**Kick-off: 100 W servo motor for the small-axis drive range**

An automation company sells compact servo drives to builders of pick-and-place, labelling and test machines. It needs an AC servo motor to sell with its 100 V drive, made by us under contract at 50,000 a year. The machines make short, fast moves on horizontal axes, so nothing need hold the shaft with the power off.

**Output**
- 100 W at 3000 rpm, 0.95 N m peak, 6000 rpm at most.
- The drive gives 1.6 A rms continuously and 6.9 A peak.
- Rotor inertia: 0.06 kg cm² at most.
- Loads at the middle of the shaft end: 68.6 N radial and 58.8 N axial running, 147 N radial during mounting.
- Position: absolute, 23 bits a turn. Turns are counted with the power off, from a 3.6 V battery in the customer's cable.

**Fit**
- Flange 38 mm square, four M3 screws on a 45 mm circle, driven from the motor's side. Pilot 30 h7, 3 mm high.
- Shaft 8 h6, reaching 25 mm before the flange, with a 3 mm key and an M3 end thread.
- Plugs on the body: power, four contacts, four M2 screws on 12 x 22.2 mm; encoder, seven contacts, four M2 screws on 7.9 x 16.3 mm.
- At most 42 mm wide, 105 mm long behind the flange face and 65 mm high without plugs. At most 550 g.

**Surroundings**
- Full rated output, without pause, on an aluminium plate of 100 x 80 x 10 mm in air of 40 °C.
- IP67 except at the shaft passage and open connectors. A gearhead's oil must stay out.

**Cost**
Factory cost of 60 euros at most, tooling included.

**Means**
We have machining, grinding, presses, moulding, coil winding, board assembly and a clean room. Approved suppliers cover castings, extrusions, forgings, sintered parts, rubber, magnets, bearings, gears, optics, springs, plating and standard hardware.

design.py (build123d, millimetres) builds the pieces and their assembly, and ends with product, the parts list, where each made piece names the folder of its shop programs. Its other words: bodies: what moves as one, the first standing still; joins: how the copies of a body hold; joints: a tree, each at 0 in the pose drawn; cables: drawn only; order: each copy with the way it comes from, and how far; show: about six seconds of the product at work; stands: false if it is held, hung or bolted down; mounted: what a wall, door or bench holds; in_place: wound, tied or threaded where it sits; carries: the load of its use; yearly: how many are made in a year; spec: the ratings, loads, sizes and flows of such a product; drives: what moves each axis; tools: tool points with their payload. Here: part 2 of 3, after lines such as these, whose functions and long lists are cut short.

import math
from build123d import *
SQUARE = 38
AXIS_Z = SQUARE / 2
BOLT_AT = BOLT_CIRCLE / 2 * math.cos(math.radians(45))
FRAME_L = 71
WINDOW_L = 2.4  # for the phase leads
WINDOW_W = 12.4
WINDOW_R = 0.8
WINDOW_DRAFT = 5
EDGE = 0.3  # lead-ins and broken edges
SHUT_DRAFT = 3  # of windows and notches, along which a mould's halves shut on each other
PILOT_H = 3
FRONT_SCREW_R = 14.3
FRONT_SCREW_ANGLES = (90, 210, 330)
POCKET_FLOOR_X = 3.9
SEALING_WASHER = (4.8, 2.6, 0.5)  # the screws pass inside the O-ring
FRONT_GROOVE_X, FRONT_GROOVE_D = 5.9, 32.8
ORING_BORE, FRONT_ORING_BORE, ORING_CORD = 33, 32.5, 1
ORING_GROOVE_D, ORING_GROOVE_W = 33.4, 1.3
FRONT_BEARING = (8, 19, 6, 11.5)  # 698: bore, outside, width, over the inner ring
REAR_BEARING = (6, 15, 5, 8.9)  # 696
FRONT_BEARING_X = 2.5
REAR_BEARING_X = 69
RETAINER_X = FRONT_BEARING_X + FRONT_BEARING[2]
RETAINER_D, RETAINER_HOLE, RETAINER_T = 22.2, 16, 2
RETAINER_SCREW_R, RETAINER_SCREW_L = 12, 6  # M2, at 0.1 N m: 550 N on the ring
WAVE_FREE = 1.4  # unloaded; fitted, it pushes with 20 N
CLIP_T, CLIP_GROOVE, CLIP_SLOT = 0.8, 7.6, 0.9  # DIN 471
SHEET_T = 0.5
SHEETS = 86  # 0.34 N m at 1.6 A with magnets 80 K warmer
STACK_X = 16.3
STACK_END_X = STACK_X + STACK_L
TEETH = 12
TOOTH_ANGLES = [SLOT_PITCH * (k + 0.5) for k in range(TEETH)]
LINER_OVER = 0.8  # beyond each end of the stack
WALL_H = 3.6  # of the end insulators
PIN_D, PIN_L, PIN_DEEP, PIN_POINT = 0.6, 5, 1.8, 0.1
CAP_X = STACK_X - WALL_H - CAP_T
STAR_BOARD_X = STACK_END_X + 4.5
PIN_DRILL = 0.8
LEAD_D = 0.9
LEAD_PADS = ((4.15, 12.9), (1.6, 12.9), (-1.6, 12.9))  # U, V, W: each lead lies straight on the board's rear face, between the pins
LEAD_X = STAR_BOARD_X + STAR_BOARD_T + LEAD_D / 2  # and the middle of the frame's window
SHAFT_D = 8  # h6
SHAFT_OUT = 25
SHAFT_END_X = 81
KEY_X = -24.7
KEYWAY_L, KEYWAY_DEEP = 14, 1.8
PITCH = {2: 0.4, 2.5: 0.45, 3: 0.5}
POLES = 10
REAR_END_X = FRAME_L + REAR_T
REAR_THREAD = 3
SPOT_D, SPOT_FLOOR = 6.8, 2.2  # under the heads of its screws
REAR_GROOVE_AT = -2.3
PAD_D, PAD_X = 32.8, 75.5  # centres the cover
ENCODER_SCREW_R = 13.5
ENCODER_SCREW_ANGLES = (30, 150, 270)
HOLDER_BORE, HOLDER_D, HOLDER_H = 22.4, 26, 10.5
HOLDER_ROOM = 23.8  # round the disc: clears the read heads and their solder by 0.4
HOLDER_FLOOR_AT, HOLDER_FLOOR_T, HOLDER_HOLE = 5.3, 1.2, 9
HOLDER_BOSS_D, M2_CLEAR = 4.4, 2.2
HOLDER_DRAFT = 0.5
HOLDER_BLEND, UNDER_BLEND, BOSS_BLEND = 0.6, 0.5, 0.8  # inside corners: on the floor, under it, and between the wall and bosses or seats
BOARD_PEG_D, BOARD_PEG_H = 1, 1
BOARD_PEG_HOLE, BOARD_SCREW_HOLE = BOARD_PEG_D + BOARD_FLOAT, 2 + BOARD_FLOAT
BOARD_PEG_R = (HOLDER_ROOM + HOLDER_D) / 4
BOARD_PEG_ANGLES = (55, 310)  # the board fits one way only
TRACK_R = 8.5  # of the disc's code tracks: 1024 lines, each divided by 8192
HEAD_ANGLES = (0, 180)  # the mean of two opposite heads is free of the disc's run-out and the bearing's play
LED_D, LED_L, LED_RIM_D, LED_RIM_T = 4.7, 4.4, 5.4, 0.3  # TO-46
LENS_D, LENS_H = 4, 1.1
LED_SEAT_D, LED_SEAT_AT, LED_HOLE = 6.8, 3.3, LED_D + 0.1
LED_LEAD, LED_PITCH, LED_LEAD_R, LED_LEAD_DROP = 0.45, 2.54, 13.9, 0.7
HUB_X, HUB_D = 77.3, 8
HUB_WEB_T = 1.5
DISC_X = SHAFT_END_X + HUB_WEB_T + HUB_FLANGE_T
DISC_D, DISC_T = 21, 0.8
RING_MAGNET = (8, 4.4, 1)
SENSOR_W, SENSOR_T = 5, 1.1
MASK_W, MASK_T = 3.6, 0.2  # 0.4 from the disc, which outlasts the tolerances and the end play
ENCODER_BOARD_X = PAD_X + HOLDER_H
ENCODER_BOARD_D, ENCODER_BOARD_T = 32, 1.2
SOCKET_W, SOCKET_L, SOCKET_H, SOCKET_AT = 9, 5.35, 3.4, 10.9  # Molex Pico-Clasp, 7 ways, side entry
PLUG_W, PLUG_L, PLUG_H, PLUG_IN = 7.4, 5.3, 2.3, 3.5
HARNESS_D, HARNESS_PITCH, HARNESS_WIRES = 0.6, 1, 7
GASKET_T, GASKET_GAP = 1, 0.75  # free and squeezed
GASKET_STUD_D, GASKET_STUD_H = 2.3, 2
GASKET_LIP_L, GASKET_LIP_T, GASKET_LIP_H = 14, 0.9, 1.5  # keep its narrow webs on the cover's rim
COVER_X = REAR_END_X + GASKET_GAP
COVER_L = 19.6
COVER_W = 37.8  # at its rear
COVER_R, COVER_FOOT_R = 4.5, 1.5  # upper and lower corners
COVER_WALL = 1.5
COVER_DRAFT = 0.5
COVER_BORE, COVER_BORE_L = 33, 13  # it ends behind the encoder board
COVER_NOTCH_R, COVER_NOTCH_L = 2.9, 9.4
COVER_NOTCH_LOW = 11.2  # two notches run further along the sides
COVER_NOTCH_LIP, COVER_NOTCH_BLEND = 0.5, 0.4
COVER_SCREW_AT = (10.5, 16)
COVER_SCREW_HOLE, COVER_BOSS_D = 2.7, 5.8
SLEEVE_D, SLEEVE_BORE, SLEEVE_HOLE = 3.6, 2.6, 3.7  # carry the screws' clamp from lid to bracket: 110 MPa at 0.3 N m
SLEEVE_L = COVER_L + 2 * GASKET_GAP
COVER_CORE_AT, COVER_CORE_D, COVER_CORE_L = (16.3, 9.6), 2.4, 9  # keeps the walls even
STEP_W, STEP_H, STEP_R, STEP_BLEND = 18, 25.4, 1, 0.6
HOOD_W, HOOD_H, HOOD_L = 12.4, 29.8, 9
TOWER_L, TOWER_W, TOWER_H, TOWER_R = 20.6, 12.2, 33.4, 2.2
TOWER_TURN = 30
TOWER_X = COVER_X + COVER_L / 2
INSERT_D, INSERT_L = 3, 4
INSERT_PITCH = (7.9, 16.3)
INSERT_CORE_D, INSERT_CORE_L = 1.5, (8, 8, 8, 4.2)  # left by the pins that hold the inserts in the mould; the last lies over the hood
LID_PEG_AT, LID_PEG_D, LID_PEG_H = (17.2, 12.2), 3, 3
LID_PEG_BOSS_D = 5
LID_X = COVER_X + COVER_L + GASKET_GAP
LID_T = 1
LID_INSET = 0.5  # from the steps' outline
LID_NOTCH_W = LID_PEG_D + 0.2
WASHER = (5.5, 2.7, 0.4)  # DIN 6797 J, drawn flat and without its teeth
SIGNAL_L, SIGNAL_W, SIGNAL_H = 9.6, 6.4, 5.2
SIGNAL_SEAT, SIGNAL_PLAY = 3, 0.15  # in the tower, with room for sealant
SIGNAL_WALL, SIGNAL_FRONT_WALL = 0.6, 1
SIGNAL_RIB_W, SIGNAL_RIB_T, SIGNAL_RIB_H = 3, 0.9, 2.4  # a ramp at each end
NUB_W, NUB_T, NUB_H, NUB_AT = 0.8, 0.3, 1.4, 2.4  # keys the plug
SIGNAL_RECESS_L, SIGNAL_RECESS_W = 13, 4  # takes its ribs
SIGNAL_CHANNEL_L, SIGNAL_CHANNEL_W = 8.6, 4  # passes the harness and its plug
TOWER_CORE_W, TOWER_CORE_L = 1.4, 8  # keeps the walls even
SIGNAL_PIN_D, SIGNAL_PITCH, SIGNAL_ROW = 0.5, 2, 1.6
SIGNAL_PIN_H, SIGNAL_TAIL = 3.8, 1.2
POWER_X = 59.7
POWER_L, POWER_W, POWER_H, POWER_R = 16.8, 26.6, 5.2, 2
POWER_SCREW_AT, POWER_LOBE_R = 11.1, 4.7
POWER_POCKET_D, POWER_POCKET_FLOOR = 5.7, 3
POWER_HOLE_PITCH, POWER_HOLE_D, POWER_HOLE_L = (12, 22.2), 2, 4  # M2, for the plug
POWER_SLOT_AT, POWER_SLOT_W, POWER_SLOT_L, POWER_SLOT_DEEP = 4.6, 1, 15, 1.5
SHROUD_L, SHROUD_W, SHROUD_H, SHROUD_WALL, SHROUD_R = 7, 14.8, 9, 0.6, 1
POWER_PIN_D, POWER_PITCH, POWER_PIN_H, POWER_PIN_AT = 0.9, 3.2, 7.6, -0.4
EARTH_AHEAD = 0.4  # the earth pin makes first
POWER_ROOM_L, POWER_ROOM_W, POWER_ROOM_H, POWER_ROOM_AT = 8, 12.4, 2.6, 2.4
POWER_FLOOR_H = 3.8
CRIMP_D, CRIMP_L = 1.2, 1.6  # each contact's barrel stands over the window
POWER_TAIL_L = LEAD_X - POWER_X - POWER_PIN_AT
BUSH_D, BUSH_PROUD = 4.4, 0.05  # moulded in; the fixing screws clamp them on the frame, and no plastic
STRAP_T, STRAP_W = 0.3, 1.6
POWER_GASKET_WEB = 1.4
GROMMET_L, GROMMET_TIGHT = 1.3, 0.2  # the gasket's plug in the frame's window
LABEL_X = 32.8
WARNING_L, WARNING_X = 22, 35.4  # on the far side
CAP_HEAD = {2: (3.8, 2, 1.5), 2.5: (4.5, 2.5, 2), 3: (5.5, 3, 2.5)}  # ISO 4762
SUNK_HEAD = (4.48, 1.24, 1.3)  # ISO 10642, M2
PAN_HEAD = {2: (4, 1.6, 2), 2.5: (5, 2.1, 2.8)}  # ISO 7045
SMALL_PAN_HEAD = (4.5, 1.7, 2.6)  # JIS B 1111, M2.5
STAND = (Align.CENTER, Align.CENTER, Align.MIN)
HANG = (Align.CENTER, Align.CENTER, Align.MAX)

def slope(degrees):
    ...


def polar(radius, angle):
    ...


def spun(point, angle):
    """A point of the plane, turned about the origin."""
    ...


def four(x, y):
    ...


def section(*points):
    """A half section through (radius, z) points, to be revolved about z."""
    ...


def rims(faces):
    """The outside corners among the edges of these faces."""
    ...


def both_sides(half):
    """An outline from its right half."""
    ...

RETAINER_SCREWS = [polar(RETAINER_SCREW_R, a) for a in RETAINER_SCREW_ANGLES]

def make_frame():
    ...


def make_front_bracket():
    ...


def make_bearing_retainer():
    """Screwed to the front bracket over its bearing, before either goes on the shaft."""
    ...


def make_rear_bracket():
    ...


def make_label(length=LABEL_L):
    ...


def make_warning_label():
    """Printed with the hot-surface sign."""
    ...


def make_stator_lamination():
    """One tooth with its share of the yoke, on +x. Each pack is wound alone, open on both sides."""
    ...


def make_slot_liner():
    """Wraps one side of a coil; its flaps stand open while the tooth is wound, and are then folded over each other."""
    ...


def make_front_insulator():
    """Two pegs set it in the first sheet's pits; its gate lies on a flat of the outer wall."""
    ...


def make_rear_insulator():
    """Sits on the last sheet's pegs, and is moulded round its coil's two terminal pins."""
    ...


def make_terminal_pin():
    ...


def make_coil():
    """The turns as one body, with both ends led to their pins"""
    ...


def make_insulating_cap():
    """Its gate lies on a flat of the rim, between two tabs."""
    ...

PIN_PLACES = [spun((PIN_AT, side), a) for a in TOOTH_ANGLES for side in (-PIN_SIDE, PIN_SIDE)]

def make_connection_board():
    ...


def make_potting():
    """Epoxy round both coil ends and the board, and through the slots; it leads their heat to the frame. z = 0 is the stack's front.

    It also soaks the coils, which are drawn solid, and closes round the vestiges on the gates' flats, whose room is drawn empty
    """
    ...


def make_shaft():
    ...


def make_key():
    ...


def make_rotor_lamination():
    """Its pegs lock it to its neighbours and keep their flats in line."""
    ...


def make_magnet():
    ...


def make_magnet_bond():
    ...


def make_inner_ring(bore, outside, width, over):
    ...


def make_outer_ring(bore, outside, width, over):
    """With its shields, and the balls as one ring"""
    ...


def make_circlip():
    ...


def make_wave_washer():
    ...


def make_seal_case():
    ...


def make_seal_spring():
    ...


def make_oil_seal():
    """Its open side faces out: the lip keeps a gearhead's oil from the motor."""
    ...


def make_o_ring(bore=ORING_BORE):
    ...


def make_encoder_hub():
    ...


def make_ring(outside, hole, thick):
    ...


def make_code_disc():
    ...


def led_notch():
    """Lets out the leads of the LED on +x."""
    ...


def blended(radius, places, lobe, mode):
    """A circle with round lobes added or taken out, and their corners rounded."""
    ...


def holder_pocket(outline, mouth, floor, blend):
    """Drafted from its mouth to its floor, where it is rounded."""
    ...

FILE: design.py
def make_encoder_holder():
    """Dust ring round the disc, with a floor that holds both LEDs."""
    bore, boss, lean = HOLDER_BORE / 2, HOLDER_BOSS_D / 2, slope(HOLDER_DRAFT)
    top, neck, notch = HOLDER_FLOOR_AT + HOLDER_FLOOR_T, bore - LED_SEAT_AT * lean, led_notch()
    screws, seats = [polar(ENCODER_SCREW_R, a) for a in ENCODER_SCREW_ANGLES], [polar(TRACK_R, a) for a in HEAD_ANGLES]
    outside = blended(HOLDER_D / 2 + HOLDER_H * lean, screws, boss + HOLDER_H * lean, Mode.ADD)
    room = holder_pocket(blended(HOLDER_ROOM / 2, screws, boss, Mode.SUBTRACT), HOLDER_H, top, HOLDER_BLEND)
    under = holder_pocket(blended(neck, seats, LED_SEAT_D / 2, Mode.SUBTRACT), LED_SEAT_AT, HOLDER_FLOOR_AT, UNDER_BLEND)
    with BuildPart() as holder:
        extrude(outside, HOLDER_H, taper=HOLDER_DRAFT)
        revolve(section((0, 0), (bore + EDGE, 0), (bore - EDGE * lean, EDGE), (neck, LED_SEAT_AT), (0, LED_SEAT_AT)), Axis.Z, mode=Mode.SUBTRACT)
        add([room, under], mode=Mode.SUBTRACT)
        Cylinder(HOLDER_HOLE / 2, top, align=STAND, mode=Mode.SUBTRACT)
        with Locations(*screws):
            Cone(M2_CLEAR / 2 + HOLDER_H * lean, M2_CLEAR / 2, HOLDER_H, align=STAND, mode=Mode.SUBTRACT)
        with Locations(*seats):
            Cylinder(LED_HOLE / 2, top, align=STAND, mode=Mode.SUBTRACT)
        with Locations(*[(*polar(BOARD_PEG_R, a), HOLDER_H) for a in BOARD_PEG_ANGLES]):
            Cylinder(BOARD_PEG_D / 2, BOARD_PEG_H, align=STAND)
        with Locations(*[Rot(0, 0, a) for a in HEAD_ANGLES]):
            add(notch, mode=Mode.SUBTRACT)
    return holder.part


def make_led():
    """z = 0 under its rim; both leads are formed round the holder to the board."""
    reach, crown = LED_LEAD_R - TRACK_R, (LENS_D**2 / 4 + LENS_H**2) / (2 * LENS_H)
    rise = HOLDER_H + ENCODER_BOARD_T + 0.8 - (LED_SEAT_AT - LED_RIM_T)
    with BuildPart() as led:
        Cylinder(LED_RIM_D / 2, LED_RIM_T, align=STAND)
        Cylinder(LED_D / 2, LED_L - LENS_H, align=STAND)
        with BuildSketch(Plane.XZ):  # the collimating lens
            with Locations((0, LED_L - crown)):
                Circle(crown)
            with Locations((0, LED_L - LENS_H)):
                Rectangle(LENS_D, LENS_H, align=Align.MIN, mode=Mode.INTERSECT)
        revolve(axis=Axis.Z)
        for side in (LED_PITCH / 2, -LED_PITCH / 2):
            with Locations((0, side, -LED_LEAD_DROP - LED_LEAD / 2)):
                Box(LED_LEAD, LED_LEAD, LED_LEAD_DROP + LED_LEAD, align=STAND)
                Box(reach, LED_LEAD, LED_LEAD, align=(Align.MIN, Align.CENTER, Align.MIN))
                with Locations((reach, 0)):
                    Box(LED_LEAD, LED_LEAD, rise + LED_LEAD_DROP, align=STAND)
    return led.part


def make_photodiode_array():
    with BuildPart() as sensor:
        Box(SENSOR_W, SENSOR_W, SENSOR_T, align=HANG)
        Box(MASK_W, MASK_W, SENSOR_T + MASK_T, align=HANG)  # the slit mask
    return sensor.part


LED_HOLES = [spun((LED_LEAD_R, side), a) for a in HEAD_ANGLES for side in (-LED_PITCH / 2, LED_PITCH / 2)]


def make_encoder_board():
    with BuildPart() as board:
        with BuildSketch():
            Circle(ENCODER_BOARD_D / 2)
            with Locations(*[polar(ENCODER_SCREW_R, a) for a in ENCODER_SCREW_ANGLES]):
                Circle(BOARD_SCREW_HOLE / 2, mode=Mode.SUBTRACT)
            with Locations(*[polar(BOARD_PEG_R, a) for a in BOARD_PEG_ANGLES]):
                Circle(BOARD_PEG_HOLE / 2, mode=Mode.SUBTRACT)
            with Locations(*LED_HOLES):
                Circle(PIN_DRILL / 2, mode=Mode.SUBTRACT)
        extrude(amount=ENCODER_BOARD_T)
    return board.part


def make_harness_plug():
    """y = 0 at the socket's mouth, z = 0 on the board; two ribs key it."""
    with BuildPart() as plug:
        with Locations((0, PLUG_L / 2 - PLUG_IN, SOCKET_H / 2)):
            Box(PLUG_W, PLUG_L, PLUG_H)
            with Locations((PLUG_W / 2, 0, -PLUG_H / 4), (-PLUG_W / 2, 0, -PLUG_H / 4)):
                Box(0.6, PLUG_L, PLUG_H / 2)
    return plug.part


def make_board_socket():
    plug = make_harness_plug()
    with BuildPart() as socket:
        Box(SOCKET_W, SOCKET_L, SOCKET_H, align=(Align.CENTER, Align.MAX, Align.MIN))
        add(plug, mode=Mode.SUBTRACT)
    return socket.part


# ---------------------------------------------------------------- encoder cover


def tower_plane(height):
    """Across the tower: x along its short side, y along its long side, z up."""
    c, s = polar(1, TOWER_TURN)
    return Plane((0, height, TOWER_X - COVER_X), x_dir=(s, 0, c), z_dir=(0, 1, 0))


def notch_sketch(grow=0):
    """Room for the heads of the bracket screws, at all four corners."""
    r, far = COVER_NOTCH_R + grow, COVER_W / 2 + 1
    lip = BOLT_AT - math.sqrt(COVER_NOTCH_R**2 - (COVER_W / 2 - COVER_NOTCH_LIP - BOLT_AT) ** 2) - grow
    with BuildSketch() as notches:
        with PolarLocations(0, 4):
            with Locations((BOLT_AT, BOLT_AT)):
                Circle(r)
            Polygon((lip, lip), (far, lip), (far, far), (lip, far), align=None)
        with PolarLocations(0, 2):
            inner = polar(r, -60)
            Polygon((-BOLT_AT + inner[0], BOLT_AT + inner[1]), (-far, BOLT_AT), (-far, COVER_NOTCH_LOW - 0.5 - grow), align=None)
    return notches.sketch


def step_sketch(width, height, foot):
    """One step of the cover's roof, seen along the shaft, with draft on its flanks."""
    with BuildSketch() as step:
        root = width / 2 + (height - foot) * slope(2 * COVER_DRAFT)
        Polygon(*both_sides([(root + 2 * STEP_R, foot - 1), (root + 2 * STEP_R, foot), (root, foot), (width / 2, height)]), align=None)
        fillet([v for v in step.vertices() if abs(v.X) < root + 0.1], STEP_R)
    return step.sketch


def cover_sketch():
    with BuildSketch() as outline:
        Rectangle(COVER_W, COVER_W)
        fillet(outline.vertices().group_by(Axis.Y)[-1], COVER_R)
        fillet(outline.vertices().group_by(Axis.Y)[0], COVER_FOOT_R)
    return outline.sketch


def cover_body():
    """The cover's outside."""
    half = COVER_W / 2
    step, hood = step_sketch(STEP_W, STEP_H, half - 0.2), step_sketch(HOOD_W, HOOD_H, STEP_H - 0.8)
    wide, narrow = notch_sketch(COVER_NOTCH_L * slope(COVER_DRAFT)), notch_sketch()
    foot = 2 * (TOWER_H - half + 1) * slope(COVER_DRAFT)
    with BuildPart() as cover:
        extrude(Pos(0, 0, COVER_L) * cover_sketch(), -COVER_L, taper=COVER_DRAFT)
        extrude(step, COVER_L, dir=(0, 0, 1))
        extrude(Pos(0, 0, COVER_L - HOOD_L) * hood, HOOD_L, dir=(0, 0, 1))
        with BuildSketch(tower_plane(half - 1)):
            RectangleRounded(TOWER_W + foot, TOWER_L + foot, TOWER_R + foot / 2)
        extrude(amount=TOWER_H - half + 1, taper=COVER_DRAFT)
        for face in wide.faces():
            twin = narrow.faces().sort_by_distance(face.center())[0]
            loft([face, Pos(0, 0, COVER_NOTCH_L) * twin], mode=Mode.SUBTRACT)
        fillet(rims(cover.faces().filter_by(Plane.XY).filter_by_position(Axis.Z, COVER_NOTCH_L - 0.1, COVER_NOTCH_L + 0.1)), COVER_NOTCH_BLEND)
        fillet(cover.edges().group_by(Axis.Z)[0].filter_by_position(Axis.Y, half + EDGE, STEP_H + EDGE), STEP_BLEND)
    return cover.part


def room_sketch(inset):
    """The cover's inside at its rear, without the steps, drawn in by inset: it passes the screw and peg bosses."""
    wall = COVER_WALL + inset
    with BuildSketch() as room:
        RectangleRounded(COVER_W - 2 * wall, COVER_W - 2 * wall, COVER_R - wall)
        with Locations(*four(*COVER_SCREW_AT)):
            Circle(COVER_BOSS_D / 2 + inset, mode=Mode.SUBTRACT)
        with Locations(*four(*LID_PEG_AT)):
            Circle(LID_PEG_BOSS_D / 2 + inset, mode=Mode.SUBTRACT)
    return room.sketch


def tunnel_sketch(width, height, inset):
    wall = COVER_WALL + inset
    with BuildSketch() as tunnel:
        with Locations((0, (height - wall) / 2)):
            RectangleRounded(width - 2 * wall, height - wall, STEP_R / 2)
    return tunnel.sketch


def cover_tunnel(width, height, start, flank_draft):
    """The hollow of one step, from start to the rear."""
    inset, flank = ((COVER_L - start) * slope(draft) for draft in (COVER_DRAFT, flank_draft))
    with BuildPart() as tunnel:
        loft([Pos(0, 0, start) * tunnel_sketch(width - 2 * (flank - inset), height, inset), Pos(0, 0, COVER_L) * tunnel_sketch(width, height, 0)])
    return tunnel.part


def step_tunnel():
    """Its flanks are the edges of a window in the bore."""
    return cover_tunnel(STEP_W, STEP_H, COVER_WALL, SHUT_DRAFT)


def cover_bore():
    with BuildPart() as bore:
        Cone(COVER_BORE / 2, COVER_BORE / 2 - COVER_BORE_L * slope(COVER_DRAFT), COVER_BORE_L, rotation=(0, 0, 90), align=STAND)
    return bore.part


def cover_room():
    """All that is hollow from the rear: the room with its corners, and the harness's tunnel under the tower."""
    lean, corners = slope(COVER_DRAFT), COVER_NOTCH_L + COVER_WALL
    tunnels = [step_tunnel(), cover_tunnel(HOOD_W, HOOD_H, COVER_L - HOOD_L - 2, COVER_DRAFT)]
    with BuildPart() as room:
        loft([Pos(0, 0, corners) * room_sketch((COVER_L - corners) * lean), Pos(0, 0, COVER_L) * room_sketch(0)])
        add(tunnels)
    return room.part


INSERT_PLACES = four(INSERT_PITCH[0] / 2, INSERT_PITCH[1] / 2)


def make_encoder_cover():
    body, hollows = cover_body(), [cover_bore(), cover_room()]
    with BuildPart() as cover:
        add(body)
        add(hollows, mode=Mode.SUBTRACT)
        with Locations(*four(*COVER_SCREW_AT)):
            Cone(SLEEVE_HOLE / 2, SLEEVE_HOLE / 2 + COVER_L * slope(COVER_DRAFT), COVER_L, align=STAND, mode=Mode.SUBTRACT)
        with Locations(*four(*COVER_CORE_AT)):
            Cone(COVER_CORE_D / 2, COVER_CORE_D / 2 - COVER_CORE_L * slope(1), COVER_CORE_L, align=STAND, mode=Mode.SUBTRACT)
        with Locations(*[(*place, COVER_L) for place in four(*LID_PEG_AT)]):
            Cone(LID_PEG_D / 2, LID_PEG_D / 2 - LID_PEG_H * slope(1), LID_PEG_H, align=STAND)
        fillet(cover.edges().group_by(Axis.Z)[-1], STEP_R * 0.8)
        with Locations(tower_plane(TOWER_H)):
            Box(SIGNAL_W + SIGNAL_PLAY, SIGNAL_L + SIGNAL_PLAY, SIGNAL_SEAT, align=HANG, mode=Mode.SUBTRACT)
            Box(SIGNAL_RECESS_W, SIGNAL_RECESS_L, SIGNAL_SEAT, align=HANG, mode=Mode.SUBTRACT)
            with Locations((0, (SIGNAL_RECESS_L - TOWER_CORE_W) / 2)):
                Box(SIGNAL_RECESS_W, TOWER_CORE_W, TOWER_CORE_L, align=HANG, mode=Mode.SUBTRACT)
            for place, deep in zip(INSERT_PLACES, INSERT_CORE_L):
                with Locations(place):
                    Cylinder(INSERT_D / 2, INSERT_L, align=HANG, mode=Mode.SUBTRACT)
                    Cone(INSERT_CORE_D / 2 - deep * slope(1), INSERT_CORE_D / 2, deep, align=HANG, mode=Mode.SUBTRACT)
        with BuildSketch(tower_plane(TOWER_H - SIGNAL_SEAT)):
            RectangleRounded(SIGNAL_CHANNEL_W, SIGNAL_CHANNEL_L, STEP_R / 2)
        extrude(amount=-(TOWER_H - SIGNAL_SEAT - STEP_H + 2 * COVER_WALL), taper=COVER_DRAFT, mode=Mode.SUBTRACT)
    return cover.part


def make_insert():
    """Knurled, and moulded in; drawn plain"""
    with BuildPart() as insert:
        Cylinder(INSERT_D / 2, INSERT_L, align=HANG)
        Cylinder(2 / 2, INSERT_L, align=HANG, mode=Mode.SUBTRACT)  # M2
    return insert.part


def make_cover_gasket():
    notches, front = notch_sketch(), COVER_W - 2 * COVER_L * slope(COVER_DRAFT)
    with BuildPart() as gasket:
        with BuildSketch():
            RectangleRounded(front, front, COVER_FOOT_R)
            add(notches, mode=Mode.SUBTRACT)
            Circle(COVER_BORE / 2, mode=Mode.SUBTRACT)
            with Locations(*four(*COVER_SCREW_AT)):
                Circle(SLEEVE_D / 2, mode=Mode.SUBTRACT)
        extrude(amount=GASKET_T)
        with Locations(*[(*place, GASKET_T) for place in four(*COVER_CORE_AT)]):
            Cone(GASKET_STUD_D / 2, GASKET_STUD_D / 2 - GASKET_STUD_H * slope(5), GASKET_STUD_H, align=STAND)
    return gasket.part


def lid_outline():
    """Corners (x, y, radius) of the lid, which follows both steps and is notched for the pegs."""
    half, (x, y), notch = COVER_W / 2, LID_PEG_AT, LID_NOTCH_W / 2
    slots = [corner for at in (-y, y) for corner in ((half, at - notch, 0.5), (x - notch, at - notch, notch - 0.1), (x - notch, at + notch, notch - 0.1), (half, at + notch, 0.5))]
    step, step_h, hood, hood_h = (size - LID_INSET for size in (STEP_W / 2, STEP_H, HOOD_W / 2, HOOD_H))
    right = [(half, -half, COVER_FOOT_R), *slots, (half, half, COVER_R), (step, half, STEP_R), (step, step_h, STEP_R), (hood, step_h, STEP_R), (hood, hood_h, STEP_R)]
    return right + [(-a, b, r) for a, b, r in reversed(right)]


def lid_sketch(hole):
    corners = lid_outline()
    with BuildSketch() as lid:
        Polygon(*[(x, y) for x, y, _ in corners], align=None)
        for x, y, radius in corners:
            fillet(lid.vertices().sort_by_distance((x, y, 0))[0], radius)
        with Locations(*four(*COVER_SCREW_AT)):
            Circle(hole / 2, mode=Mode.SUBTRACT)
    return lid.sketch


def make_cover_lid():
    with BuildPart() as lid:
        extrude(lid_sketch(COVER_SCREW_HOLE), LID_T, dir=(0, 0, 1))
    return lid.part


def make_lid_gasket():
    outline, rooms = lid_sketch(SLEEVE_D), [room_sketch(0), tunnel_sketch(STEP_W, STEP_H, 0), tunnel_sketch(HOOD_W, HOOD_H, 0)]
    with BuildPart() as gasket:
        with BuildSketch():
            add(outline)
            add(rooms, mode=Mode.SUBTRACT)
        extrude(amount=GASKET_T, dir=(0, 0, 1))
        with PolarLocations(COVER_W / 2 - COVER_WALL - 0.1, 3, 180, 270):
            Box(GASKET_LIP_T, GASKET_LIP_L, GASKET_LIP_H, align=(Align.MAX, Align.CENTER, Align.MAX))
            Box(2 * GASKET_LIP_T, GASKET_LIP_L, GASKET_T, align=STAND)
    return gasket.part


# ---------------------------------------------------------------- receptacles and screws

SIGNAL_PINS = sorted([(SIGNAL_ROW * (0.6 - row), SIGNAL_PITCH * (k - (count - 1) / 2)) for row, count in enumerate((3, 4)) for k in range(count)], key=lambda p: p[1])
POWER_PINS = [POWER_PITCH * (1.5 - k) for k in range(4)]  # U, V, W, earth


def make_signal_receptacle():
    """z = 0 on the tower's top."""
    with BuildPart() as housing:
        with Locations((0, 0, -SIGNAL_SEAT)):
            Box(SIGNAL_W, SIGNAL_L, SIGNAL_SEAT + SIGNAL_H, align=STAND)
        with BuildSketch(Plane.YZ):
            Polygon(*both_sides([(SIGNAL_L / 2 + SIGNAL_RIB_T, -SIGNAL_SEAT), (SIGNAL_L / 2 + SIGNAL_RIB_T, 0), (SIGNAL_L / 2, SIGNAL_RIB_H)]), align=None)
        extrude(amount=SIGNAL_RIB_W / 2, both=True)
        with Locations((-SIGNAL_W / 2, 0, NUB_AT)):
            Box(2 * NUB_T, NUB_W, NUB_H)
        with Locations(((SIGNAL_FRONT_WALL - SIGNAL_WALL) / 2, 0, SIGNAL_H)):
            Box(SIGNAL_W - SIGNAL_WALL - SIGNAL_FRONT_WALL, SIGNAL_L - 2 * SIGNAL_WALL, SIGNAL_H, align=HANG, mode=Mode.SUBTRACT)
        keys = [(SIGNAL_FRONT_WALL * 0.7 - SIGNAL_W / 2, side * (SIGNAL_L / 2 - SIGNAL_FRONT_WALL), SIGNAL_H) for side in (1, -1)]
        with Locations(*keys):
            Box(SIGNAL_WALL, SIGNAL_FRONT_WALL * 0.8, SIGNAL_H, align=HANG, mode=Mode.SUBTRACT)  # key ways
        with Locations(*SIGNAL_PINS):
            Cylinder(SIGNAL_PIN_D / 2, SIGNAL_SEAT, align=HANG, mode=Mode.SUBTRACT)
    return housing.part


def make_signal_contact():
    with BuildPart() as pin:
        with Locations((0, 0, SIGNAL_PIN_H)):
            Cylinder(SIGNAL_PIN_D / 2, SIGNAL_PIN_H + SIGNAL_SEAT + SIGNAL_TAIL, align=HANG)
        chamfer(pin.edges().sort_by(Axis.Z)[-1], 0.15)
    return pin.part


def make_phase_contact():
    """z = 0 on the frame; its tail runs to the rear, and ends in a crimp barrel that points down."""
    with BuildPart() as pin:
        with Locations((0, 0, POWER_ROOM_H - STRAP_T)):
            Cylinder(POWER_PIN_D / 2, POWER_PIN_H - POWER_ROOM_H + STRAP_T, align=STAND)
            Box(POWER_TAIL_L, POWER_PIN_D * 0.8, STRAP_T, align=(Align.MIN, Align.CENTER, Align.MIN))
        fillet(pin.edges().sort_by(Axis.Z)[-1], 0.35)
        with Locations((POWER_TAIL_L, 0, POWER_ROOM_H)):
            Cylinder(CRIMP_D / 2, CRIMP_L, align=HANG)
    return pin.part


def make_receptacle_bush():
    """z = 0 on the frame; its flange holds the housing down."""
    bore, bush, flange, under = COVER_SCREW_HOLE / 2, BUSH_D / 2, WASHER[0] / 2, POWER_POCKET_FLOOR - STRAP_T
    with BuildPart() as sleeve:
        revolve(section((bore, 0), (bush, 0), (bush, under), (flange, under), (flange, POWER_POCKET_FLOOR), (bore, POWER_POCKET_FLOOR)), Axis.Z)
    return sleeve.part


def make_earth_contact():
    """Pin, strap and bush are one piece of brass; the fixing screw clamps the bush on the bare frame, metal to metal."""
    pin, bush = (POWER_PIN_AT, POWER_PINS[3]), make_receptacle_bush()
    with BuildPart() as earth:
        with Locations((0, -POWER_SCREW_AT)):
            add(bush)
        with Locations((pin[0], pin[1] + STRAP_W / 2, POWER_POCKET_FLOOR)):
            Box(STRAP_W, POWER_SCREW_AT + pin[1] + (STRAP_W - BUSH_D) / 2, STRAP_T, align=(Align.CENTER, Align.MAX, Align.MAX))
        with Locations((*pin, POWER_POCKET_FLOOR)):
            Cylinder(POWER_PIN_D / 2, POWER_PIN_H + EARTH_AHEAD - POWER_POCKET_FLOOR, align=STAND)
        fillet(earth.edges().sort_by(Axis.Z)[-1], 0.35)
    return earth.part


def make_power_receptacle():
    """z = 0 on the frame, x along the shaft."""
    earth, bush, screws = make_earth_contact(), make_receptacle_bush(), [(0, POWER_SCREW_AT), (0, -POWER_SCREW_AT)]
    with BuildPart() as housing:
        with BuildSketch(Plane.XY.offset(BUSH_PROUD)) as base:
            RectangleRounded(POWER_L, POWER_W, POWER_R)
            with Locations(*screws):
                Circle(POWER_LOBE_R)
            fillet([v for v in base.vertices() if abs(abs(v.Y) - POWER_W / 2) < 0.01 and abs(v.X) < POWER_LOBE_R], 1)
        extrude(amount=POWER_H - BUSH_PROUD)
        fillet(housing.faces().sort_by(Axis.Z)[-1].edges(), EDGE)
        with BuildSketch(Plane.XY.offset(POWER_H)):
            RectangleRounded(SHROUD_L, SHROUD_W, SHROUD_R)
        extrude(amount=SHROUD_H - POWER_H)
        with BuildSketch(Plane.XY.offset(POWER_FLOOR_H)):
            RectangleRounded(SHROUD_L - 2 * SHROUD_WALL, SHROUD_W - 2 * SHROUD_WALL, SHROUD_R - SHROUD_WALL)
        extrude(amount=SHROUD_H, mode=Mode.SUBTRACT)
        with Locations((SHROUD_L / 2 - SHROUD_WALL, 0, POWER_FLOOR_H)):
            Box(2 * NUB_T, NUB_W, SHROUD_H - POWER_FLOOR_H - NUB_W, align=STAND)
        with BuildSketch(Plane.XY.offset(POWER_H)):
            with Locations((POWER_SLOT_AT, 0), (-POWER_SLOT_AT, 0)):
                SlotOverall(POWER_SLOT_L, POWER_SLOT_W, rotation=90)
        extrude(amount=-POWER_SLOT_DEEP, mode=Mode.SUBTRACT)
        with Locations((0, 0, POWER_H)):
            with GridLocations(*POWER_HOLE_PITCH, 2, 2):
                Cylinder(POWER_HOLE_D / 2, POWER_HOLE_L, align=HANG, mode=Mode.SUBTRACT)
        with Locations(*[(*place, POWER_POCKET_FLOOR) for place in screws]):
            Cylinder(POWER_POCKET_D / 2, POWER_H, align=STAND, mode=Mode.SUBTRACT)
            Cylinder(COVER_SCREW_HOLE / 2, POWER_H, align=HANG, mode=Mode.SUBTRACT)
        with Locations((POWER_ROOM_AT, 0)):
            Box(POWER_ROOM_L, POWER_ROOM_W, POWER_ROOM_H, align=STAND, mode=Mode.SUBTRACT)
            Box(POWER_ROOM_L + 2 * POWER_GASKET_WEB + 0.4, POWER_ROOM_W + 2 * POWER_GASKET_WEB + 0.4, GASKET_GAP, align=STAND, mode=Mode.SUBTRACT)
        with Locations(*[(POWER_PIN_AT, y) for y in POWER_PINS]):
            Cylinder(POWER_PIN_D / 2, POWER_FLOOR_H, align=STAND, mode=Mode.SUBTRACT)
        add(earth, mode=Mode.SUBTRACT)
        with Locations(screws[0]):
            add(bush, mode=Mode.SUBTRACT)
    return housing.part


def make_power_gasket():
    """Its plug fills the frame's window and closes round each phase lead, so that it dams the resin."""
    window = LEAD_X - POWER_X - POWER_ROOM_AT
    with BuildPart() as gasket:
        with BuildSketch():
            RectangleRounded(POWER_ROOM_L + 2 * POWER_GASKET_WEB, POWER_ROOM_W + 2 * POWER_GASKET_WEB, POWER_GASKET_WEB)
        extrude(amount=GASKET_T)
        with BuildSketch():
            with Locations((window, 0)):
                RectangleRounded(WINDOW_L + GROMMET_TIGHT, WINDOW_W + GROMMET_TIGHT, WINDOW_R)
        extrude(amount=-GROMMET_L, taper=WINDOW_DRAFT)
        with Locations(*[(window, y, -GROMMET_L) for y in POWER_PINS[:3]]):
            Cylinder(LEAD_D / 2, GROMMET_L + GASKET_T, align=STAND, mode=Mode.SUBTRACT)
    return gasket.part


def make_cap_screw(d, length):
    head, high, key = CAP_HEAD[d]
    tip = 0.12 * d
    with BuildPart() as screw:
        revolve(section((0, -length), (d / 2 - tip, -length), (d / 2, tip - length), (d / 2, 0), (head / 2, 0), (head / 2, 0.9 * high), (head / 2 - 0.1 * high, high), (0, high)), Axis.Z)
        with BuildSketch(Plane.XY.offset(high)):
            RegularPolygon(key / 2, 6, major_radius=False)
        extrude(amount=-0.55 * high, mode=Mode.SUBTRACT)
    return screw.part


def make_sunk_screw(d, length):
    head, high, key = SUNK_HEAD
    tip = 0.1 * d
    with BuildPart() as screw:
        revolve(section((0, -length), (d / 2 - tip, -length), (d / 2, tip - length), (d / 2, -high), (head / 2, 0), (0, 0)), Axis.Z)
        with BuildSketch():
            RegularPolygon(key / 2, 6, major_radius=False)
        extrude(amount=-0.7 * high, mode=Mode.SUBTRACT)
    return screw.part


def make_pan_screw(d, length, sizes=None):
    head, high, cross = sizes or PAN_HEAD[d]
    tip = 0.12 * d
    with BuildPart() as screw:
        revolve(section((0, -length), (d / 2 - tip, -length), (d / 2, tip - length), (d / 2, 0), (head / 2, 0), (head / 2, high), (0, high)), Axis.Z)
        fillet(screw.edges().sort_by(Axis.Z)[-1], 0.55 * high)
        for plane in (Plane.XZ, Plane.YZ):
            with BuildSketch(plane):
                Polygon(*both_sides([(cross / 6, 0.4 * high), (cross / 2, high)]), align=None)
            extrude(amount=cross / 9, both=True, mode=Mode.SUBTRACT)
    return screw.part


# ---------------------------------------------------------------- assembly


def at(x, turn=0, across=(0, 0)):
    """A piece's place at a station on the shaft."""
    return Pos(x, across[0], AXIS_Z + across[1]) * Location(Plane.YZ) * Rot(0, 0, turn)


FLIP = Rot(180, 0, 0)
ON_TOWER = Pos(TOWER_X, 0, AXIS_Z + TOWER_H) * Rot(0, 0, TOWER_TURN)
ON_FRAME = Pos(POWER_X, 0, SQUARE)
GASKET_SUNK = (GASKET_T - GASKET_GAP) / 2
BOARD_TOP_X = ENCODER_BOARD_X + ENCODER_BOARD_T
SOCKET_MOUTH = SOCKET_AT + SOCKET_L / 2

if __name__ == "__main__":
    stator_sheet, rotor_sheet, magnet = make_stator_lamination(), make_rotor_lamination(), make_magnet()
    liner, terminal, coil = make_slot_liner(), make_terminal_pin(), make_coil()
    front_insulator, rear_insulator = make_front_insulator(), make_rear_insulator()
    insert, sleeve = make_insert(), make_ring(SLEEVE_D, SLEEVE_BORE, SLEEVE_L)
    washer, sealing_washer = make_ring(*WASHER), make_ring(*SEALING_WASHER)
    phase_contact, signal_contact = make_phase_contact(), make_signal_contact()
    led, read_head = make_led(), make_photodiode_array()
    front_screw, rear_screw, retainer_screw = make_cap_screw(2.5, 8), make_cap_screw(REAR_THREAD, 16), make_sunk_screw(2, RETAINER_SCREW_L)
    power_screw, encoder_screw, cover_screw = make_pan_screw(2.5, 6, SMALL_PAN_HEAD), make_pan_screw(2, 16), make_pan_screw(2.5, 25)
    assembly = Compound(children=[
        at(0) * make_frame(),  # Frame-1
        at(0) * make_front_bracket(),  # Front bracket-1
        at(RETAINER_X) * make_bearing_retainer(),  # Bearing retainer-1
        *[at(RETAINER_X + RETAINER_T, 0, place) * retainer_screw for place in RETAINER_SCREWS],  # Retainer screw
        at(FRAME_L) * make_rear_bracket(),  # Rear bracket-1
        at(FRONT_GROOVE_X + ORING_GROOVE_W / 2) * make_o_ring(FRONT_ORING_BORE),  # Front O-ring-1
        at(FRAME_L + REAR_GROOVE_AT + ORING_GROOVE_W / 2) * make_o_ring(),  # O-ring-1
        *[at(POCKET_FLOOR_X, 0, polar(FRONT_SCREW_R, a)) * FLIP * sealing_washer for a in FRONT_SCREW_ANGLES],  # Sealing washer
        *[at(POCKET_FLOOR_X - SEALING_WASHER[2], 0, polar(FRONT_SCREW_R, a)) * FLIP * front_screw for a in FRONT_SCREW_ANGLES],  # Front screw
        *[at(FRAME_L + SPOT_FLOOR, 0, place) * rear_screw for place in four(BOLT_AT, BOLT_AT)],  # Rear screw
        Pos(LABEL_X, -SQUARE / 2, AXIS_Z) * Rot(90, 0, 0) * make_label(),  # Label-1

        Pos(WARNING_X, SQUARE / 2, AXIS_Z) * Rot(-90, 0, 0) * make_warning_label(),  # Warning label-1
        *[at(STACK_X + k * SHEET_T, a) * stator_sheet for a in TOOTH_ANGLES for k in range(SHEETS)],  # Stator lamination
        *[place * liner for a in TOOTH_ANGLES for place in (at(STACK_X - LINER_OVER, a), at(STACK_END_X + LINER_OVER, a) * FLIP)],  # Slot liner
        *[at(STACK_X, a) * FLIP * front_insulator for a in TOOTH_ANGLES],  # Front insulator
        *[at(STACK_END_X, a) * rear_insulator for a in TOOTH_ANGLES],  # Rear insulator
        *[at(STACK_END_X + WALL_H - PIN_DEEP, 0, place) * terminal for place in PIN_PLACES],  # Terminal pin
        *[at(STACK_X, a) * coil for a in TOOTH_ANGLES],  # Coil
        at(STAR_BOARD_X) * make_connection_board(),  # Connection board-1
        at(CAP_X, TOOTH_ANGLES[0]) * make_insulating_cap(),  # Insulating cap-1
        at(STACK_X) * make_potting(),  # Potting-1
        at(0) * make_shaft(),  # Shaft-1
        Pos(KEY_X, 0, AXIS_Z + SHAFT_D / 2 - KEYWAY_DEEP) * make_key(),  # Key-1
        *[at(STACK_X + k * SHEET_T) * rotor_sheet for k in range(SHEETS)],  # Rotor lamination
        *[at(STACK_X, k * 360 / POLES) * magnet for k in range(POLES)],  # Magnet
        at(STACK_X) * make_magnet_bond(),  # Magnet bond-1
        at(FRONT_BEARING_X) * make_inner_ring(*FRONT_BEARING),  # Front bearing inner ring-1
        at(FRONT_BEARING_X) * make_outer_ring(*FRONT_BEARING),  # Front bearing outer ring-1
        at(REAR_BEARING_X) * make_inner_ring(*REAR_BEARING),  # Rear bearing inner ring-1
        at(REAR_BEARING_X) * make_outer_ring(*REAR_BEARING),  # Rear bearing outer ring-1
        at(FRONT_BEARING_X - CLIP_T) * make_circlip(),  # Circlip-1
        at(REAR_BEARING_X + REAR_BEARING[2]) * make_wave_washer(),  # Wave washer-1
        at(-PILOT_H) * make_oil_seal(),  # Oil seal-1
        at(-PILOT_H) * make_seal_case(),  # Oil seal case-1
        at(-PILOT_H) * make_seal_spring(),  # Oil seal spring-1
        at(HUB_X) * make_encoder_hub(),  # Encoder hub-1
        at(DISC_X) * make_code_disc(),  # Code disc-1
        at(DISC_X + DISC_T) * make_ring(*RING_MAGNET),  # Counter magnet-1
        at(SHAFT_END_X + HUB_WEB_T) * make_cap_screw(2, 6),  # Hub screw-1
        at(PAD_X) * make_encoder_holder(),  # Encoder holder-1
        *[at(PAD_X + LED_SEAT_AT - LED_RIM_T, a, polar(TRACK_R, a)) * led for a in HEAD_ANGLES],  # LED
        at(ENCODER_BOARD_X) * make_encoder_board(),  # Encoder board-1
        *[at(ENCODER_BOARD_X, a, polar(TRACK_R, a)) * read_head for a in HEAD_ANGLES],  # Photodiode array
        at(BOARD_TOP_X, 0, (0, SOCKET_MOUTH)) * make_board_socket(),  # Board socket-1
        at(BOARD_TOP_X, 0, (0, SOCKET_MOUTH)) * make_harness_plug(),  # Harness plug-1
        *[at(BOARD_TOP_X, 0, polar(ENCODER_SCREW_R, a)) * encoder_screw for a in ENCODER_SCREW_ANGLES],  # Encoder screw
        at(REAR_END_X - GASKET_SUNK) * make_cover_gasket(),  # Cover gasket-1
        at(COVER_X) * make_encoder_cover(),  # Encoder cover-1
        *[at(REAR_END_X, 0, place) * sleeve for place in four(*COVER_SCREW_AT)],  # Sleeve
        at(COVER_X + COVER_L - GASKET_SUNK) * make_lid_gasket(),  # Lid gasket-1
        at(LID_X) * make_cover_lid(),  # Cover lid-1
        *[at(LID_X + LID_T, 0, place) * washer for place in four(*COVER_SCREW_AT)],  # Lock washer
        *[at(LID_X + LID_T + WASHER[2], 0, place) * cover_screw for place in four(*COVER_SCREW_AT)],  # Cover screw
        *[ON_TOWER * Pos(*place) * insert for place in INSERT_PLACES],  # Insert
        ON_TOWER * make_signal_receptacle(),  # Encoder receptacle-1
        *[ON_TOWER * Pos(*place) * signal_contact for place in SIGNAL_PINS],  # Encoder contact
        ON_FRAME * Pos(POWER_ROOM_AT, 0, -GASKET_SUNK) * make_power_gasket(),  # Receptacle gasket-1
        ON_FRAME * make_power_receptacle(),  # Power receptacle-1
        *[ON_FRAME * Pos(POWER_PIN_AT, y) * phase_contact for y in POWER_PINS[:3]],  # Phase contact
        ON_FRAME * make_earth_contact(),  # Earth contact-1
        ON_FRAME * Pos(0, POWER_SCREW_AT) * make_receptacle_bush(),  # Receptacle bush-1
        *[ON_FRAME * Pos(0, side * POWER_SCREW_AT, POWER_POCKET_FLOOR) * washer for side in (1, -1)],  # Lock washer
        *[ON_FRAME * Pos(0, side * POWER_SCREW_AT, POWER_POCKET_FLOOR + WASHER[2]) * Rot(0, 0, 40) * power_screw for side in (1, -1)],  # Receptacle screw
    ])


def copies(name, count):
    return [f"{name}-{k + 1}" for k in range(count)]


def made(folder, material, finish, **more):
    return {"folder": folder, "material": material, "finish": finish, **more}


def bought(name, material, finish, grams, **more):
    return {"bought": name, "material": material, "finish": finish, "grams": grams, **more}


def phase_lead(pad, pin_y, colour):
    """From its contact's barrel straight down through the gasket's plug, and along the connection board to its pad."""
    stations = ((pin_y, SQUARE + POWER_ROOM_H - CRIMP_L), (pin_y, SQUARE - GROMMET_L), (pad[0], AXIS_Z + pad[1]))
    return {"d": LEAD_D, "finish": colour, "through": [["stator", [LEAD_X, y, z], [0, 0, -1]] for y, z in stations]}


def harness_wire(k, colour):
    """From the plug on the encoder board, up the cover's tunnel, to its contact's tail."""
    x, y = spun(SIGNAL_PINS[k], TOWER_TURN)
    plug = [BOARD_TOP_X + SOCKET_H / 2, HARNESS_PITCH * (k - HARNESS_WIRES // 2), AXIS_Z + SOCKET_MOUTH + PLUG_L - PLUG_IN]
    return {"d": HARNESS_D, "finish": colour, "through": [["stator", plug, [0, 0, 1]], ["stator", [TOWER_X + x, y, AXIS_Z + TOWER_H - SIGNAL_SEAT - SIGNAL_TAIL], [0, 0, 1]]]}


def put(names, way, travel):
    return {"put": [names] if isinstance(names, str) else names, "from": way, "travel": travel}


FRONT, REAR, ABOVE, BELOW = [-1, 0, 0], [1, 0, 0], [0, 0, 1], [0, 0, -1]
STATOR_SHEETS, ROTOR_SHEETS = copies("Stator lamination", TEETH * SHEETS), copies("Rotor lamination", SHEETS)
PACKS = [STATOR_SHEETS[k * SHEETS:(k + 1) * SHEETS] for k in range(TEETH)]
LINERS, COILS, PINS, MAGNETS = copies("Slot liner", 2 * TEETH), copies("Coil", TEETH), copies("Terminal pin", 2 * TEETH), copies("Magnet", POLES)
REAR_INSULATORS, FRONT_INSULATORS = copies("Rear insulator", TEETH), copies("Front insulator", TEETH)
LOCK_WASHERS = copies("Lock washer", 6)
LEDS, READ_HEADS = copies("LED", len(HEAD_ANGLES)), copies("Photodiode array", len(HEAD_ANGLES))
SEAL = "rotary shaft seal 8 x 17 x 4, FKM, with garter spring"
POWER_RECEPTACLE = "servo power receptacle, 4 contacts, with brass fixing bushes and crimped leads, 200 V 3 A, IP67 (JAE JN8AT04NJ1 type)"
SIGNAL_RECEPTACLE = "encoder receptacle, 7 contacts, 30 V 1 A, IP67, with crimped leads (JAE JN6CR07PM2 type)"

product = {
    "name": "AC servo motor, 100 W, 38 mm flange",
    "yearly": 50000,
    "pieces": {
        "Frame": made("frame", "aluminium A380", "aluminium"),
        "Front bracket": made("front_bracket", "aluminium A380", "aluminium"),
        "Rear bracket": made("rear_bracket", "aluminium A380", "aluminium"),
        "Bearing retainer": made("bearing_retainer", "steel DC01", "zinc steel"),
        "Label": made("label", "PET", "#ecece8 plastic"),
        "Warning label": made("warning_label", "PET", "#ecece8 plastic"),
        "Stator lamination": made("stator_lamination", "electrical steel M400-50A", "steel"),
        "Slot liner": made("slot_liner", "PET", "white plastic"),
        "Front insulator": made("front_insulator", "PBT-GF30 V0", "black plastic"),
        "Rear insulator": made("rear_insulator", "PBT-GF30 V0", "black plastic"),
        "Terminal pin": made("terminal_pin", "phosphor bronze", "tin"),
        "Coil": bought("coil of enamelled copper wire 0.4 mm, class 155, 34 turns, 0.48 ohm, 1.6 A", "copper", "copper", 4.0),
        "Connection board": made("connection_board", "FR4", "green plastic"),
        "Insulating cap": made("insulating_cap", "PBT-GF30 V0", "white plastic"),
        "Potting": bought("epoxy potting resin, class F", "epoxy resin", "clear", 7),
        "Shaft": made("shaft", "steel C45", "steel"),
        "Key": bought("parallel key DIN6885 3 x 3 x 12.5, one round end, steel C45", "steel C45", "steel", 0.85),
        "Rotor lamination": made("rotor_lamination", "electrical steel M400-50A", "steel"),
        "Magnet": bought("neodymium loaf magnet N42SH 43 x 4.8 x 2.2, magnetised through its height", "neodymium", "nickel", 3.1),
        "Magnet bond": bought("epoxy resin adhesive for magnets, class F", "epoxy resin", "#c9b48a plastic", 0.7),
        "Front bearing inner ring": {"bought": "BEARING 698"},
        "Front bearing outer ring": {"bought": "BEARING 698"},
        "Rear bearing inner ring": {"bought": "BEARING 696"},
        "Rear bearing outer ring": {"bought": "BEARING 696"},
        "Circlip": bought("shaft circlip DIN 471 8 x 0.8, groove 7.6 x 0.9", "spring steel", "blackened spring steel", 0.235, flexible=True),
        "Wave washer": bought(f"wave spring washer for bearing 696, 14.6 x 12 x 0.2, free height {WAVE_FREE}, 20 N", "spring steel", "bright steel", 0.09, flexible=True),
        "Oil seal": bought(SEAL, "rubber FKM", "black rubber", 0.65),
        "Oil seal case": bought(SEAL, "steel DC01", "steel", 1.2),
        "Oil seal spring": bought(SEAL, "spring steel", "steel", 0.1),
        "O-ring": {"bought": "ORING 33x1", "material": "rubber FKM"},
        "Front O-ring": {"bought": "ORING 32.5x1", "material": "rubber FKM"},
        "Encoder hub": made("encoder_hub", "brass C360", "brass"),
        "Code disc": bought("glass code disc 21 x 8.3 x 0.8, chrome: 1024 lines, an absolute track and a centring ring", "glass", "clear", 0.6),
        "Counter magnet": bought("ring magnet 8 x 4.4 x 1, magnetised across, neodymium", "neodymium", "nickel", 0.26),
        "Encoder holder": made("encoder_holder", "PBT-GF30", "black plastic"),
        "LED": bought("infrared point-source LED for encoders, TO-46 with collimating lens, parallel within 1 degree, 850 nm, 1.5 V 20 mA, formed leads", "steel", "nickel", 0.3),
        "Encoder board": made("encoder_board", "FR4", "green plastic"),
        "Photodiode array": bought("photodiode array chip with slit mask, sample-and-hold on all tracks, 13 bit interpolator and serial output, 5 x 5, 3.3 V 20 mA", "epoxy resin", "black plastic", 0.07),
        "Board socket": bought("Molex Pico-Clasp socket 202396-0707, 7 ways, 50 V 1 A, 105 C", "PA6", "white plastic", 0.2),
        "Harness plug": bought("Molex Pico-Clasp plug 501330-0700, 7 ways, 50 V 1 A, 105 C", "PBT", "white plastic", 0.1),
        "Cover gasket": made("cover_gasket", "rubber FKM", "black rubber"),
        "Encoder cover": made("encoder_cover", "PA6", "#26262a plastic"),
        "Lid gasket": made("lid_gasket", "rubber FKM", "black rubber"),
        "Cover lid": made("cover_lid", "steel DC01", "#26262a paint"),
        "Insert": bought("knurled brass insert for moulding in, M2 x 3 x 4", "brass", "brass", 0.13,
                         threads=[{"male": False, "d": 2, "pitch": PITCH[2], "from": [0, 0, 0], "to": [0, 0, -INSERT_L]}]),
        "Encoder receptacle": bought(SIGNAL_RECEPTACLE, "PBT", "#26262a plastic", 0.5),
        "Encoder contact": bought(SIGNAL_RECEPTACLE, "brass", "gold", 0.015),
        "Receptacle gasket": made("receptacle_gasket", "rubber FKM", "black rubber"),
        "Power receptacle": bought(POWER_RECEPTACLE, "PBT", "#2c2c30 plastic", 3),
        "Phase contact": bought(POWER_RECEPTACLE, "brass", "gold", 0.05),
        "Earth contact": bought(POWER_RECEPTACLE, "brass", "gold", 0.32),
        "Receptacle bush": bought(POWER_RECEPTACLE, "brass", "brass", 0.26),
        "Front screw": {"bought": "ISO4762 M2.5x8", "finish": "blackened steel"},
        "Retainer screw": {"bought": "ISO10642 M2x6"},
        "Rear screw": {"bought": "ISO4762 M3x16", "finish": "#6c6a5e paint"},
        "Hub screw": {"bought": "ISO4762 M2x6"},
        "Encoder screw": {"bought": "ISO7045 M2x16"},
        "Sleeve": bought(f"spacer tube {SLEEVE_D} x {SLEEVE_BORE} x {SLEEVE_L:.1f}, stainless steel 304", "stainless steel 304", "stainless steel", 0.81),
        "Lock washer": bought("toothed lock washer DIN 6797 J 2.7 x 5.5 x 0.4", "spring steel", "nickel", 0.04),
        "Sealing washer": bought("soft copper sealing washer 2.6 x 4.8 x 0.5", "copper", "copper", 0.06),
        "Cover screw": {"bought": "ISO7045 M2.5x25", "finish": "nickel"},
        "Receptacle screw": bought("pan head screw JIS B1111 M2.5 x 6, cross recess", "steel", "nickel", 0.36,
                                   threads=[{"male": True, "d": 2.5, "pitch": PITCH[2.5], "from": [0, 0, 0], "to": [0, 0, -6]}]),
    },
    "bodies": {
        "stator": ["Frame-1"],
        "rotor": ["Shaft-1", "Key-1", *ROTOR_SHEETS, *MAGNETS, "Magnet bond-1", "Front bearing inner ring-1", "Rear bearing inner ring-1", "Circlip-1",
                  "Encoder hub-1", "Code disc-1", "Counter magnet-1", "Hub screw-1"],
    },
    # Screws without a lock washer are set with thread locker, which is not listed
    "joins": [
        [STATOR_SHEETS[0], "Frame-1", "press"],
        *[[a, b, "press"] for pack in (*PACKS, ROTOR_SHEETS) for a, b in zip(pack, pack[1:])],  # interlocked in the die
        *[[REAR_INSULATORS[k // 2], pin, "overmould"] for k, pin in enumerate(PINS)],
        *[[pin, COILS[k // 2], "solder"] for k, pin in enumerate(PINS)],
        *[[pin, "Connection board-1", "solder"] for pin in PINS],
        *[[piece, "Potting-1", "glue"] for piece in ("Frame-1", *STATOR_SHEETS[::SHEETS], *REAR_INSULATORS, *FRONT_INSULATORS, *LINERS, "Insulating cap-1")],
        *[[sheet, "Shaft-1", "press"] for sheet in ROTOR_SHEETS],
        *[[piece, "Magnet bond-1", "glue"] for piece in (*MAGNETS, *ROTOR_SHEETS)],
        ["Key-1", "Shaft-1", "press"],
        ["Front bearing inner ring-1", "Shaft-1", "press"],
        ["Rear bearing inner ring-1", "Shaft-1", "press"],
        ["Circlip-1", "Shaft-1", "snap"],
        ["Oil seal-1", "Front bracket-1", "press"],  # its rim is 0.2 over size and its lip 0.6 under; both are drawn as fitted
        ["Encoder hub-1", "Shaft-1", "glue"],  # retaining compound for 150 C; the screw holds the hub square on the shaft's end
        ["Code disc-1", "Encoder hub-1", "glue"],  # on the flange, cured by UV light once it runs true
        ["Counter magnet-1", "Encoder hub-1", "glue"],
        *[[led, "Encoder holder-1", "glue"] for led in LEDS],
        *[[part, "Encoder board-1", "solder"] for part in (*LEDS, *READ_HEADS)],
        ["Board socket-1", "Encoder board-1", "solder"],
        ["Harness plug-1", "Board socket-1", "press"],  # the pair's own friction lock
        *[["Encoder cover-1", insert, "overmould"] for insert in copies("Insert", 4)],
        ["Encoder receptacle-1", "Encoder cover-1", "glue"],  # bedded in adhesive sealant
        *[[label, "Frame-1", "glue"] for label in ("Label-1", "Warning label-1")],
    ],
    "joints": [{"name": "shaft", "type": "hinge", "on": "stator", "moves": "rotor", "at": [0, 0, AXIS_Z], "axis": [1, 0, 0]}],
    # Rated on a 100 x 80 x 10 aluminium plate in air of 40 C; the copper then loses 21 W and reaches 128 C, and the drive limits the current
    "drives": [{"joint": "shaft", "by": ["Coil-1", "Magnet-1"], "rated": 0.32, "peak": 0.95, "speed": 36000, "brake": False}],
    "tools": [{"on": "Shaft-1", "at": [-SHAFT_OUT / 2, 0, AXIS_Z], "payload_kg": 7}],
    # Rails, all from the drive in its cabinet, which also holds the fuse, the stop circuit and the overload protection:
    #   U, V, W: 100 V class, 1.6 A rms, 6.9 A peak; power receptacle 1 to 3, three leads, connection board, 12 coils in star
    #   earth: power receptacle 4, its brass bush, frame
    #   5 V, 0.15 A: encoder receptacle, harness, encoder board (3.3 V for both LEDs, processor and transceiver)
    #   3.6 V, 0.1 mA: battery in the encoder cable, harness, resistor and diode, turn counter; the processor watches battery, 5 V and its own heat
    #   position: RS-485 pair through the harness; the shield ends at a screw of the encoder board
    # The phase leads need no slack, since they are soldered in place; the harness is drawn without its slack for plugging
    "cables": [
        *[phase_lead(place, y, colour) for place, y, colour in zip(LEAD_PADS, POWER_PINS, ("red plastic", "white plastic", "black plastic"))],
        *[harness_wire(k, f"{colour} plastic") for k, colour in enumerate(("white", "black", "red", "brown", "blue", "purple", "green"))],
    ],
    "order": [
        *[{"group": f"terminal {k + 1}", "steps": [{"put": PINS[2 * k:2 * k + 2]}, put(insulator, FRONT, 8)]}  # moulded round them
          for k, insulator in enumerate(REAR_INSULATORS)],
